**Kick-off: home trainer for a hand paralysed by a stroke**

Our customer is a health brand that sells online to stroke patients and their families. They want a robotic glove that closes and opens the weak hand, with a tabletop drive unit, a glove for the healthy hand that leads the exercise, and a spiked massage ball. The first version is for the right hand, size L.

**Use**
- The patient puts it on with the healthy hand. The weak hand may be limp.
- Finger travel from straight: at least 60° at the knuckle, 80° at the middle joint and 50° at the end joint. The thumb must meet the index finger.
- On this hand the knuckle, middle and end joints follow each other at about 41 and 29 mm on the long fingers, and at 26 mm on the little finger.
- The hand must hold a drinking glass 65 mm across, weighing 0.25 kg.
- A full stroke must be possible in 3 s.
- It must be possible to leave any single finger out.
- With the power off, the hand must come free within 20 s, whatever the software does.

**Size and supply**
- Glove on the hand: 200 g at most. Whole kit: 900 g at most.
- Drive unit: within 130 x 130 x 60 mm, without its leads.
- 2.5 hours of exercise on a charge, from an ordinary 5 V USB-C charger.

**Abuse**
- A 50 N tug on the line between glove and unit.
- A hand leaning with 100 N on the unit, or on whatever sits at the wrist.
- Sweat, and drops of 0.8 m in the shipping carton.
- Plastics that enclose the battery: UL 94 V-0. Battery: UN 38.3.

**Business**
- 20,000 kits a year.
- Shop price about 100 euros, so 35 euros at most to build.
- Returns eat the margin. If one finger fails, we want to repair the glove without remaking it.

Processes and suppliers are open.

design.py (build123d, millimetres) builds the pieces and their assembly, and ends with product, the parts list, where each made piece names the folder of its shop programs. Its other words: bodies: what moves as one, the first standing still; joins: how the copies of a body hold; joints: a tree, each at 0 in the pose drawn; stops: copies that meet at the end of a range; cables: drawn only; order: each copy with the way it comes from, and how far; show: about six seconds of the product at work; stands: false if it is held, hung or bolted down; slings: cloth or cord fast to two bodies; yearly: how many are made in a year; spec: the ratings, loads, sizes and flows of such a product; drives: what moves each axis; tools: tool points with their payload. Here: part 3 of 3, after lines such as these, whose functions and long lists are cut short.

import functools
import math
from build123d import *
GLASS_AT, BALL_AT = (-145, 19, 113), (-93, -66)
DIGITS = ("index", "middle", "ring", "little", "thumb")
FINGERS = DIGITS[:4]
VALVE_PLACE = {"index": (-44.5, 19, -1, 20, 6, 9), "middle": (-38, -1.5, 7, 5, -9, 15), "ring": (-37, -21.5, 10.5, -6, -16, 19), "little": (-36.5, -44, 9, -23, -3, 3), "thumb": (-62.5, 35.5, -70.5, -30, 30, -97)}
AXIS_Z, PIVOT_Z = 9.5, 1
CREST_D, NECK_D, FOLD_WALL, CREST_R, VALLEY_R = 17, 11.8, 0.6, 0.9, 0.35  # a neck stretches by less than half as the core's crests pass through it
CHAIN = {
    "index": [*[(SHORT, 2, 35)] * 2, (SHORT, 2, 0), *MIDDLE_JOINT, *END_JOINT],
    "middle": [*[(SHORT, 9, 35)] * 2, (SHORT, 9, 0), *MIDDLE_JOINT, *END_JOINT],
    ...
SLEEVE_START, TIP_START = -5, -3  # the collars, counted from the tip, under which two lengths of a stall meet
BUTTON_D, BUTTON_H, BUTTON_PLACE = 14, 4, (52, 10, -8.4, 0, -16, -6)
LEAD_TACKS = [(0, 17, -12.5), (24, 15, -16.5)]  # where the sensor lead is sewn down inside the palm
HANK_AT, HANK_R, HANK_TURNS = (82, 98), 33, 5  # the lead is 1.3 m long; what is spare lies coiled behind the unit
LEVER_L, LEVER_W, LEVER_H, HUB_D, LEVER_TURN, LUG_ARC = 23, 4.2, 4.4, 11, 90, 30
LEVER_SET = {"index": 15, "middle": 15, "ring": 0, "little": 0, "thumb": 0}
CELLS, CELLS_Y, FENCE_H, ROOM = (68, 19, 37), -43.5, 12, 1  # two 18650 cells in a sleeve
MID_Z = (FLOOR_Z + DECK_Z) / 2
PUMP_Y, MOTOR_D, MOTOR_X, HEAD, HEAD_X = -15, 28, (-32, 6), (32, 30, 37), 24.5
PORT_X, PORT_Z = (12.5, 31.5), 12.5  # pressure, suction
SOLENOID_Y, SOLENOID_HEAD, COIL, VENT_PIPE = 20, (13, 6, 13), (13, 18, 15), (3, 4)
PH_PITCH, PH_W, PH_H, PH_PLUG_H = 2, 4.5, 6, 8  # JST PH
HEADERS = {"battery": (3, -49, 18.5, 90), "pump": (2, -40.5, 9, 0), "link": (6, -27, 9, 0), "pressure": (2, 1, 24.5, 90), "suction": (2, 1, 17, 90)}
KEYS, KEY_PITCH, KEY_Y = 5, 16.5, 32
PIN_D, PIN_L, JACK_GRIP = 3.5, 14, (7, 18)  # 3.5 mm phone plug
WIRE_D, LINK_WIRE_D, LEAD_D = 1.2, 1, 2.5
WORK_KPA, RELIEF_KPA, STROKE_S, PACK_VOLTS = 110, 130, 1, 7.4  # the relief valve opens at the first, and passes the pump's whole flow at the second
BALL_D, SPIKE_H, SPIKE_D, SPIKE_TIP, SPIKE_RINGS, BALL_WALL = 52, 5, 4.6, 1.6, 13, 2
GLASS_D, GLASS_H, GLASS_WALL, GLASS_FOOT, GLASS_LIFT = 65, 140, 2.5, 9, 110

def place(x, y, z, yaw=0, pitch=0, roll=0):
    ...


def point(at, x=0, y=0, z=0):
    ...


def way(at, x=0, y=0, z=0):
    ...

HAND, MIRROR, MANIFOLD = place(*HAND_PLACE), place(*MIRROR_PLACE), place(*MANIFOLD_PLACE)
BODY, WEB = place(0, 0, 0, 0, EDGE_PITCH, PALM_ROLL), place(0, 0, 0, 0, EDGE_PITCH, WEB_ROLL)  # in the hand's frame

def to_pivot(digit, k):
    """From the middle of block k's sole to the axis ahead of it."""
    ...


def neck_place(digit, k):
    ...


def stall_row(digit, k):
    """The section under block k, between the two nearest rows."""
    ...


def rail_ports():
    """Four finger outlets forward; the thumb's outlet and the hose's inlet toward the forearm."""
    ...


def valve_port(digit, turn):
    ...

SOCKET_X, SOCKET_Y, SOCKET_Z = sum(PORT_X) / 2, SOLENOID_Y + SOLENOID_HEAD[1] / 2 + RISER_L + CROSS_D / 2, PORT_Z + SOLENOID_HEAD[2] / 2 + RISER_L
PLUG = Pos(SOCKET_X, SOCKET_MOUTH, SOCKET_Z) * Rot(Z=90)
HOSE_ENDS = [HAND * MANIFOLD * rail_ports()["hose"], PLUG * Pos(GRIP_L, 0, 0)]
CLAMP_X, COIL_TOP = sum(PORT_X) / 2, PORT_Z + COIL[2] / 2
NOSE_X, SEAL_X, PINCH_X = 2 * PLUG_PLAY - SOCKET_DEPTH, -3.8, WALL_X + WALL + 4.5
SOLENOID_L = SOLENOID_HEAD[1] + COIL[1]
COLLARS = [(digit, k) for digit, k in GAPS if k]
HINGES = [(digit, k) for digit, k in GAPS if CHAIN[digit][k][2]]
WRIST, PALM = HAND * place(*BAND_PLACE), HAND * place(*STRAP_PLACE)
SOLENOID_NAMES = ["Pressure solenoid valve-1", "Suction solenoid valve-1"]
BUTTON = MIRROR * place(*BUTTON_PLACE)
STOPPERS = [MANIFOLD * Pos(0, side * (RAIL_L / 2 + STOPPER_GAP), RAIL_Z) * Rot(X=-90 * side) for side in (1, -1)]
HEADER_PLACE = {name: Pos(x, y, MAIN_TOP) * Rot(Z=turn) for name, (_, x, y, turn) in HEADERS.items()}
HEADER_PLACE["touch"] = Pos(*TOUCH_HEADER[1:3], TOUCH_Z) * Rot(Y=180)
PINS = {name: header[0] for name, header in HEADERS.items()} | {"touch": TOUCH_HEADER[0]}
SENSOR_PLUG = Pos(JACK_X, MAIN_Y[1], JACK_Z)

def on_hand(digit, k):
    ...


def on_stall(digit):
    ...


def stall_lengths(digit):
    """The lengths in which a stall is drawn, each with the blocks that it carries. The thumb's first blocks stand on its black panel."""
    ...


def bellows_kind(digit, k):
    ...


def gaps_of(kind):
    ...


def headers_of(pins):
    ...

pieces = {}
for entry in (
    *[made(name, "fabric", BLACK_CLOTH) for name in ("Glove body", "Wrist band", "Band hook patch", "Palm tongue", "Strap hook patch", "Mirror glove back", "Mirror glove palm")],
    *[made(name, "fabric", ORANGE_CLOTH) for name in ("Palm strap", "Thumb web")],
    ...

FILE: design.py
def block_name(digit, k):
    k %= len(CHAIN[digit]) + 1
    if k in (0, len(CHAIN[digit])):
        return f"{'Tip cap' if k else 'Inlet block'}-{DIGITS.index(digit) + 1}"
    return f"Collar-{COLLARS.index((digit, k)) + 1}"


def seat_name(digit, k):
    k %= len(CHAIN[digit]) + 1
    if k in (0, len(CHAIN[digit])):
        return f"End seat-{DIGITS.index(digit) + 1 + len(DIGITS) * bool(k)}"
    return f"Collar seat-{COLLARS.index((digit, k)) + 1}"


def bellows_name(digit, k):
    kind = bellows_kind(digit, k)
    return f"{kind} bellows-{gaps_of(kind).index((digit, k)) + 1}"


def hinge_name(digit, k):
    """Two runs of folds share each joint of the wearer's hand."""
    later = sum(d == digit and j > k for d, j in HINGES)
    joint = ("end", "base", "root") if digit == "thumb" else ("end", "middle", "knuckle")
    return f"{digit} {joint[later // 2]} {'ba'[later % 2]}"


def body_of(digit, k):
    """The body that carries block k."""
    k %= len(CHAIN[digit]) + 1
    return next((hinge_name(d, j) + " link" for d, j in reversed(HINGES) if d == digit and j < k), "frame")


def curl(digit, k):
    """How far a bellows is bent toward the palm as drawn."""
    return CHAIN[digit][k][1]


def lever_range(digit):
    """Open, along the tube, and shut."""
    return [-LEVER_SET[digit], LEVER_TURN - LEVER_SET[digit]]


def cloths(digit):
    return [(f"{name}-1", under) for name, under in stall_lengths(digit).items()]


def sewn_to(digit, k):
    """What a length of cloth is sewn to under block k: its seat, or the black cloth that lies between."""
    return "Glove body-1" if k == 0 else "Thumb panel-1" if (digit, k) == ("thumb", SLEEVE_START) else seat_name(digit, k)


def numbered(name, numbers):
    return [f"{name}-{n}" for n in numbers]


def plug_name(name, kind="Lead plug"):
    return f"{kind} {PINS[name]} way-{headers_of(PINS[name]).index(name) + 1}"


bodies, joins, joints, slings, stops = {"frame": ["Glove body-1"]}, [], [], [], []
for n, digit in enumerate(DIGITS, 1):
    for k in range(len(CHAIN[digit])):
        bodies.setdefault(body_of(digit, k + 1), []).extend([seat_name(digit, k + 1), block_name(digit, k + 1)])
        bodies[body_of(digit, k)].append(bellows_name(digit, k))
        joins += [[bellows_name(digit, k), block_name(digit, j), "clamp"] for j in (k, k + 1) if body_of(digit, j) == body_of(digit, k)]
    joins += [[block_name(digit, k), seat_name(digit, k), "snap"] for k in range(len(CHAIN[digit]) + 1)]
    joins += [[bellows_name(digit, k - 1), bellows_name(digit, k), "weld"] for k in range(1, len(CHAIN[digit]))]  # high-frequency lap welds, over a mandrel
    joins += [[f"Tip bellows-{n}", f"Tip cap-{n}", "clamp"], [f"Inlet nipple-{n}", bellows_name(digit, 0), "glue"]]  # primer and cyclohexanone solvent cement, as on medical TPU tubing
    for name, under in cloths(digit):
        bodies[body_of(digit, under[1])].append(name)
        slings.append([name, *[body for k in (under[0], under[-1]) for body in bodies if sewn_to(digit, k) in bodies[body]]])
        joins += [[name, sewn_to(digit, k), "sew"] for k in under]
    valve, chain_tube, feed_tube = HAND * place(*VALVE_PLACE[digit]), f"{digit.title()} chain tube-1", f"{digit.title()} feed tube-1"
    joins += [["Thumb panel-1" if digit == "thumb" else "Glove body-1", seat_name(digit, 0), "sew"], [chain_tube, f"Inlet nipple-{n}", "press"], [chain_tube, f"Valve body-{n}", "press"], [feed_tube, f"Valve body-{n}", "press"], [feed_tube, "Distributor-1", "press"]]
    bodies[f"{digit} lever"] = [f"Valve lever-{n}"]
    joints.append({"name": f"{digit} valve", "type": "hinge", "on": "frame", "moves": f"{digit} lever", "at": point(valve), "axis": way(valve, z=1), "range": lever_range(digit), "holds_by": [f"Valve lever-{n}", f"Valve body-{n}"]})
    stops += [{"joint": f"{digit} valve", "at": at, "between": [f"Valve lever-{n}", f"Valve body-{n}"]} for at in lever_range(digit)]
for digit, k in HINGES:
    pivot = on_hand(digit, k) * to_pivot(digit, k)
    joints.append({"name": hinge_name(digit, k), "type": "hinge", "on": body_of(digit, k), "moves": body_of(digit, k + 1), "at": point(pivot), "axis": way(pivot, y=1),
                   "range": [-curl(digit, k), CHAIN[digit][k][2] - curl(digit, k)], "flexes": bellows_name(digit, k), "after": {"glass": GLASS_LIFT}})
slings.append(["Thumb web-1", body_of("index", 1), body_of("thumb", SLEEVE_START + 1)])
joins += [
    # Band and tongue are sewn on the little finger's side, the strap in the thumb's web; the patches close on the body and on the tongue
    *[["Glove body-1", name, "sew"] for name in ("Wrist band-1", "Palm tongue-1", "Thumb web-1", "Manifold base-1")],
    *[["Thumb web-1", name, "sew"] for name in ("Palm strap-1", "Index stall root-1", "Thumb stall sleeve-1")],
    ["Band hook patch-1", "Wrist band-1", "sew"], ["Strap hook patch-1", "Palm strap-1", "sew"],
    *[["Distributor-1", name, "glue"] for name in numbered("Distributor stopper", (1, 2))],  # solvent cement
    ["Hose-1", "Distributor-1", "press"], ["Hose-1", "Hose plug-1", "press"], *[[name, "Hose-1", "crimp"] for name in numbered("Hose ferrule", (1, 2))],
    ["Hose plug-1", "Shell-1", "snap"], ["Bleed-1", "Air socket-1", "press"],
    ["Lens-1", "Shell-1", "glue"], *[[name, "Base-1", "glue"] for name in numbered("Foot", range(1, 5)) + numbered("Cushion", (1, 2, 3))],
    *[[name, "Battery-1", "glue"] for name in numbered("Cushion", (4, 5))], *[[name, "Pump-1", "glue"] for name in ("Cushion-6", "Pump sleeve-1")],
    *[[f"{name}-{n}", end, "press"] for n, valve in enumerate(SOLENOID_NAMES, 1) for name, other in (("Link tube", "Pump-1"), ("Riser tube", "Air socket-1")) for end in (valve, other)],
    *[[f"{name}-{n}", valve, how] for n, valve in enumerate(SOLENOID_NAMES, 1) for name, how in (("Silencer", "press"), ("Valve pad", "glue"))],
    *[[name, "Main board-1", "solder"] for name in ("USB socket-1", "Jack socket-1", *[plug_name(name, "Header") for name in HEADERS])],
    *[[name, "Touch board-1", "solder"] for name in (plug_name("touch", "Header"), *numbered("Touch spring", range(1, KEYS + 1)))],
    *[[plug_name(name), plug_name(name, "Header"), "press"] for name in PINS], ["Sensor plug-1", "Jack socket-1", "press"],  # their contact springs hold them, and they pull out again
    ["Mirror glove back-1", "Mirror glove palm-1", "sew"], ["Palm button-1", "Mirror glove palm-1", "glue"],
]

bodies |= {"glass": ["Glass-1"], "ball": ["Ball-1"]}
joints += [
    {"name": "glass", "type": "slide", "on": "frame", "moves": "glass", "at": GLASS_AT, "axis": [0, 0, 1], "range": [0, GLASS_LIFT], "comes_out": True, "holds_by": ["Ring stall tip-1", "Glass-1"]},
    {"name": "ball", "type": "slide", "on": "frame", "moves": "ball", "at": [*BALL_AT, 0], "axis": [0, -1, 0], "range": [0, BALL_D], "loose": True},  # it only lies on the table
]

# ---------------------------------------------------------------- drives: air pressure on a bellows' mean section, at its height above the cloth
NM_PER_KPA = math.pi / 4 * ((CREST_D + NECK_D) / 2 - FOLD_WALL) ** 2 * (AXIS_Z - PIVOT_Z) / 1e6
# The ratings are the air's moment on closing. The folds' own spring is left out: it leaves 0.06 to 0.12 N m in a full fist, and 0.07 N m of suction in a straight finger
drives = [{"joint": hinge_name(digit, k), "by": [bellows_name(digit, k), block_name(digit, k + 1)], "rated": round(WORK_KPA * NM_PER_KPA, 3), "peak": round(RELIEF_KPA * NM_PER_KPA, 3), "speed": CHAIN[digit][k][2] / STROKE_S} for digit, k in HINGES]
tools = [{"on": block_name(digit, -1), "at": point(on_hand(digit, -1), 0, 0, -stall_row(digit, len(CHAIN[digit]))[-1]), "payload_kg": 0.05} for digit in DIGITS]
flows = [{"of": "air", "bar": RELIEF_KPA / 100, "in": point(PLUG, SEAL_X), "out": point(HAND * neck_place(digit, -1), 0, 0, AXIS_Z), "bore": 1.8,
          "open": {f"{digit} valve": lever_range(digit)[0]}, "shut": {f"{digit} valve": lever_range(digit)[1]}} for digit in DIGITS]

# ---------------------------------------------------------------- cables
UP, DOWN, LEFT, RIGHT, FRONT, BACK = (0, 0, 1), (0, 0, -1), (-1, 0, 0), (1, 0, 0), (0, -1, 0), (0, 1, 0)


def cable(d, colour, *stations):
    return {"d": d, "finish": f"{colour} plastic", "through": [["frame", at, along] for at, along in stations]}

def crimp(name, pin):
    """Where a wire enters its plug."""
    return point(HEADER_PLACE[name], (pin - (PINS[name] + 1) / 2) * PH_PITCH, 0, PH_PLUG_H), way(HEADER_PLACE[name], z=-1)


# Rails: +5V from the USB-C socket, 2 A, charges the pack through the step-up charger U1 and lights the charge lamp.
# R1 and R2, 5.1 kohm each, tie the socket's CC1 and CC2 to ground, so that a USB-C charger switches on.
# +BATT 7.4 V from the pack, fused at 2 A, through the battery lead (plus, minus, thermistor), feeds only the main switch Q4 and the standby regulator U4.
# +3V3_KEY from U4, 0.1 mA, feeds the power key's own latch on the touch board, whose output RUN comes back through the link and holds Q4 on.
# +7V4 behind Q4, 4 A: pump 0.7 A (1.5 A at start), Q1 with PWM, pump lead; pressure and suction solenoid valves 0.14 A each, Q2, Q3, their leads. Each has a flyback diode.
# +3V3 from U3 on +7V4, 40 mA: the controller U2 and, through the link, the four other keys and sixteen lamps. Palm button: input of U2, sensor lead and jack.
# No brakes, encoders or fans: strokes are timed, the relief valve sets the working pressure, and the pump can't pass +150 or -65 kPa.
# Stop: the power key opens Q4 without the controller, and so do a loose link and the latch's own time-out of an hour.
# With no current the bleed lets pressure or suction go in about ten seconds. A finger whose own valve is shut is vented there.
# The leads of pump, valves and pack are drawn without their spare length
COIL_Y = SOLENOID_Y + SOLENOID_L - 4
HANK = [Pos(*HANK_AT, LEAD_D * (0.6 + 1.1 * k / 4)) * Rot(Z=90 - 90 * k) * Pos(HANK_R, 0, 0) for k in range(4 * HANK_TURNS + 1)]
cables = [
    *[cable(WIRE_D, colour, ((-CELLS[0] / 2 + 3, CELLS_Y + CELLS[1] / 2, 32 + 2 * pin), BACK), ((-46, -14, 32 + 2 * pin), (-1, 2, 0)), crimp("battery", pin)) for pin, colour in enumerate(("red", "black", "yellow"), 1)],
    *[cable(WIRE_D, colour, ((MOTOR_X[0] - 3, PUMP_Y + side * (MOTOR_D - 10) / 2, MID_Z), LEFT), ((x, y, 30), BACK), crimp("pump", pin)) for pin, colour, side, x, y in ((1, "red", -1, -44, -12), (2, "black", 1, -40.5, 1))],
    *[cable(WIRE_D, colour, ((PORT_X[0] - 2, COIL_Y + PH_PITCH * (pin - 1.5), COIL_TOP), UP), ((2 * pin - 2, 33, 27), FRONT), crimp("pressure", pin)) for pin, colour in ((1, "red"), (2, "black"))],
    *[cable(WIRE_D, colour, ((PORT_X[1] - 2, COIL_Y + PH_PITCH * (pin - 1.5), COIL_TOP), UP), ((SOCKET_X + 2 * pin - 3, 31, 28), FRONT), ((PORT_X[0], 10 + 2 * pin, 28), LEFT), crimp("suction", pin)) for pin, colour in ((1, "red"), (2, "black"))],
    *[cable(LINK_WIRE_D, "grey", (crimp("link", pin)[0], UP), ((-39 + pin, 26, 33), BACK), ((-24, 49 - pin, 28), RIGHT), ((-6 - pin, 31, 24), FRONT), crimp("touch", 7 - pin)) for pin in range(1, 7)],
    cable(LEAD_D, "black", (point(SENSOR_PLUG, 0, JACK_GRIP[1]), BACK), ((20, 118, 2), (2, 1, 0)), *[(point(at), way(at, y=-1)) for at in HANK], (point(MIRROR, -22, 30, -8), way(MIRROR, 2, -2, 0)),
          *[(point(MIRROR, *at), way(MIRROR, 6, -1, 0)) for at in LEAD_TACKS], (point(BUTTON, -BUTTON_D / 2, 0, BUTTON_H / 2), way(BUTTON, 1))),
]


# ---------------------------------------------------------------- order of assembly
def put(names, toward=None, travel=60, **more):
    return {"put": [names] if isinstance(names, str) else names, **({"from": toward, "travel": travel} if toward else {}), **more}


def group(name, steps, toward=None, travel=60, **more):
    return [{"group": name, "steps": steps}, put("@" + name, toward, travel, **more)]


def pushed_on(name, stem):
    return put(name, way(stem, 1), 15)


def from_above(name, digit, k):
    return put(name, way(on_hand(digit, k), z=1), 25)


def digit_steps(digit):
    """Sew the bare seats to the stall's back by machine while it lies flat, close its side seams, and sew it to the glove under its inlet seat."""
    steps = [put(name, way(on_stall(digit), 1), 40) for name, _ in cloths(digit)]
    steps += [from_above(seat_name(digit, k), digit, k) for k in range(1, len(CHAIN[digit]) + 1)]
    return [*group(digit, steps, way(on_hand(digit, 0), 1), 40), from_above(seat_name(digit, 0), digit, 0)]


def bellows_steps(n, digit):
    """Weld the bellows into a row, cement the nipple in and test the row alone. When all sewing is done, lay it into its seats, snap the blocks on and push on its tube."""
    lengths = [put(bellows_name(digit, k), way(on_hand(digit, k + 1), -1), 15) for k in reversed(range(len(CHAIN[digit])))]
    steps = group(f"{digit} bellows", [*lengths, pushed_on(f"Inlet nipple-{n}", HAND * neck_place(digit, 0))], way(on_hand(digit, 0), z=1), 40)
    steps += [from_above(block_name(digit, k), digit, k) for k in range(len(CHAIN[digit]) + 1)]
    return [*steps, pushed_on(f"{digit.title()} chain tube-1", HAND * neck_place(digit, 0))]


def line_steps(n, digit):
    outlet = HAND * valve_port(digit, 0)
    return [pushed_on(f"{digit.title()} feed tube-1", HAND * MANIFOLD * rail_ports()[digit]), pushed_on([f"Valve body-{n}", f"Valve lever-{n}"], outlet)]


BACK_OF_HAND = way(HAND * MANIFOLD, z=1)
glove = [
    put("Glove body-1"), put("Manifold base-1", BACK_OF_HAND, 20),
    *[step for digit in DIGITS for step in digit_steps(digit)],
    put("Thumb web-1", way(HAND * WEB, 1, 2, 0)), put("Palm tongue-1", way(PALM, -1)),
    *group("palm strap", [put("Palm strap-1"), put("Strap hook patch-1", way(PALM, z=1), 20)], way(PALM, -1)),
    *group("wrist band", [put("Wrist band-1"), put("Band hook patch-1", way(WRIST, z=1), 20)], way(HAND * BODY, z=-1)),
    *[step for n, digit in enumerate(DIGITS, 1) for step in bellows_steps(n, digit)],
    *group("air lines", [
        put("Distributor-1"), *[put(f"Distributor stopper-{n}", way(HAND * at, z=1), 10) for n, at in enumerate(STOPPERS, 1)],
        *[step for n, digit in enumerate(DIGITS, 1) for step in line_steps(n, digit)],
        # The ferrules wait on the hose; each is slid up and crimped when the hose is on its barb.
        pushed_on("Hose-1", HOSE_ENDS[0]), put("Hose ferrule-1", along="Hose-1"),
        *group("hose plug", [put("Hose plug-1"), put("Plug seal-1", FRONT, 10)], FRONT, 15), put("Hose ferrule-2", along="Hose-1")], BACK_OF_HAND, 30),  # the chain tubes are bent aside and pushed onto the valves
    put("Manifold cover-1", BACK_OF_HAND, 30), put(numbered("Small screw", (1, 2)), -BACK_OF_HAND, 10),  # the empty glove is folded aside for the driver
]
order = [
    put("Base-1"), put(numbered("Cushion", (1, 2, 3)), UP),
    *group("main board", [put("Main board-1"), put(["USB socket-1", "Jack socket-1", *[plug_name(name, "Header") for name in HEADERS]], UP, 20)], UP),
    put(numbered("Small screw", range(4, 8)), UP),
    *group("pump", [put("Pump-1"), put("Pump sleeve-1", LEFT), put(numbered("Link tube", (1, 2)), BACK, 20), put(SOLENOID_NAMES, BACK, 20), put(numbered("Silencer", (1, 2)), BACK, 20)], UP),
    put(numbered("Valve pad", (1, 2)), UP), put("Valve clamp-1", UP), put("Small screw-3", UP),
    *group("air socket", [put("Air socket-1"), put("Relief valve-1", LEFT, 10), put("Bleed-1", DOWN, 10), put(numbered("Riser tube", (1, 2)), FRONT, 15)], UP),
    put("Battery-1", UP), put(numbered("Cushion", (4, 5, 6)), UP), put([plug_name(name) for name in HEADERS], UP, 10),
    *group("top", [put("Shell-1"), put("Light guide-1", UP, 20), put("Lens-1", UP, 20),
                   *group("touch board", [put("Touch board-1"), put(numbered("Touch spring", range(1, KEYS + 1)), UP, 20), put(plug_name("touch", "Header"), DOWN, 20)], DOWN),
                   put(numbered("Small screw", range(8, 12)), DOWN), put(plug_name("touch"), DOWN)], UP),
    put(numbered("Case screw", range(1, 5)), DOWN, 40), put(numbered("Foot", range(1, 5)), DOWN, 10),
    *group("glove", glove, BACK, 30),
    put("Sensor plug-1", BACK, 30),
    *group("mirror glove", [put("Mirror glove palm-1"), put("Palm button-1", way(MIRROR, z=1), 30), put("Mirror glove back-1", way(MIRROR, z=1), 30)], UP),
    put("Ball-1", UP), put("Glass-1", UP, GLASS_LIFT),
]


def flexed(part, digits=DIGITS):
    return {hinge_name(digit, k): round(part * CHAIN[digit][k][2] - curl(digit, k)) for digit, k in HINGES if digit in digits}


def valves(shut):
    return {f"{digit} valve": lever_range(digit)[digit in shut] for digit in DIGITS}


show = [
    {"move": flexed(0), "seconds": 0.7},
    {"move": {"glass": GLASS_LIFT} | valves(["thumb"]), "seconds": 0.6},
    {"move": flexed(0.7, FINGERS), "seconds": 1},
    {"move": flexed(0), "seconds": 0.9},
    {"move": valves(FINGERS[1:]), "seconds": 0.4},
    {"move": flexed(0.47, ("index", "thumb")), "seconds": 0.8},
    {"move": flexed(0), "seconds": 0.7},
    {"move": {"glass": 0} | valves(()), "seconds": 0.6},
    {"move": {hinge_name(*hinge): 0 for hinge in HINGES}, "seconds": 0.7},
]

# The relief pressure, a tug on the hose, and a hand that leans on the unit or on the manifold.
loads = [{"in": "Distributor-1", "bar": RELIEF_KPA / 100}, {"on": "Hose plug-1", "newtons": 50, "way": BACK}, {"on": "Lens-1", "newtons": 100, "way": DOWN}, {"on": "Manifold cover-1", "newtons": 100, "way": -BACK_OF_HAND}]

product = {
    "name": "Pneumatic hand rehabilitation glove", "yearly": 20000,
    "pieces": pieces, "bodies": bodies, "joins": joins, "joints": joints, "stops": stops, "slings": slings,
    "drives": drives, "tools": tools, "cables": cables, "order": order, "show": show,
    "stands": False,  # the gloves are worn; the pump unit does stand, on its four feet
    # The hours hold for a pump that runs through four fifths of each cycle.
    "spec": {"grams": 750, "volts": PACK_VOLTS, "watts": 6, "run_hours": 2.5, "flows": flows, "loads": loads},
}
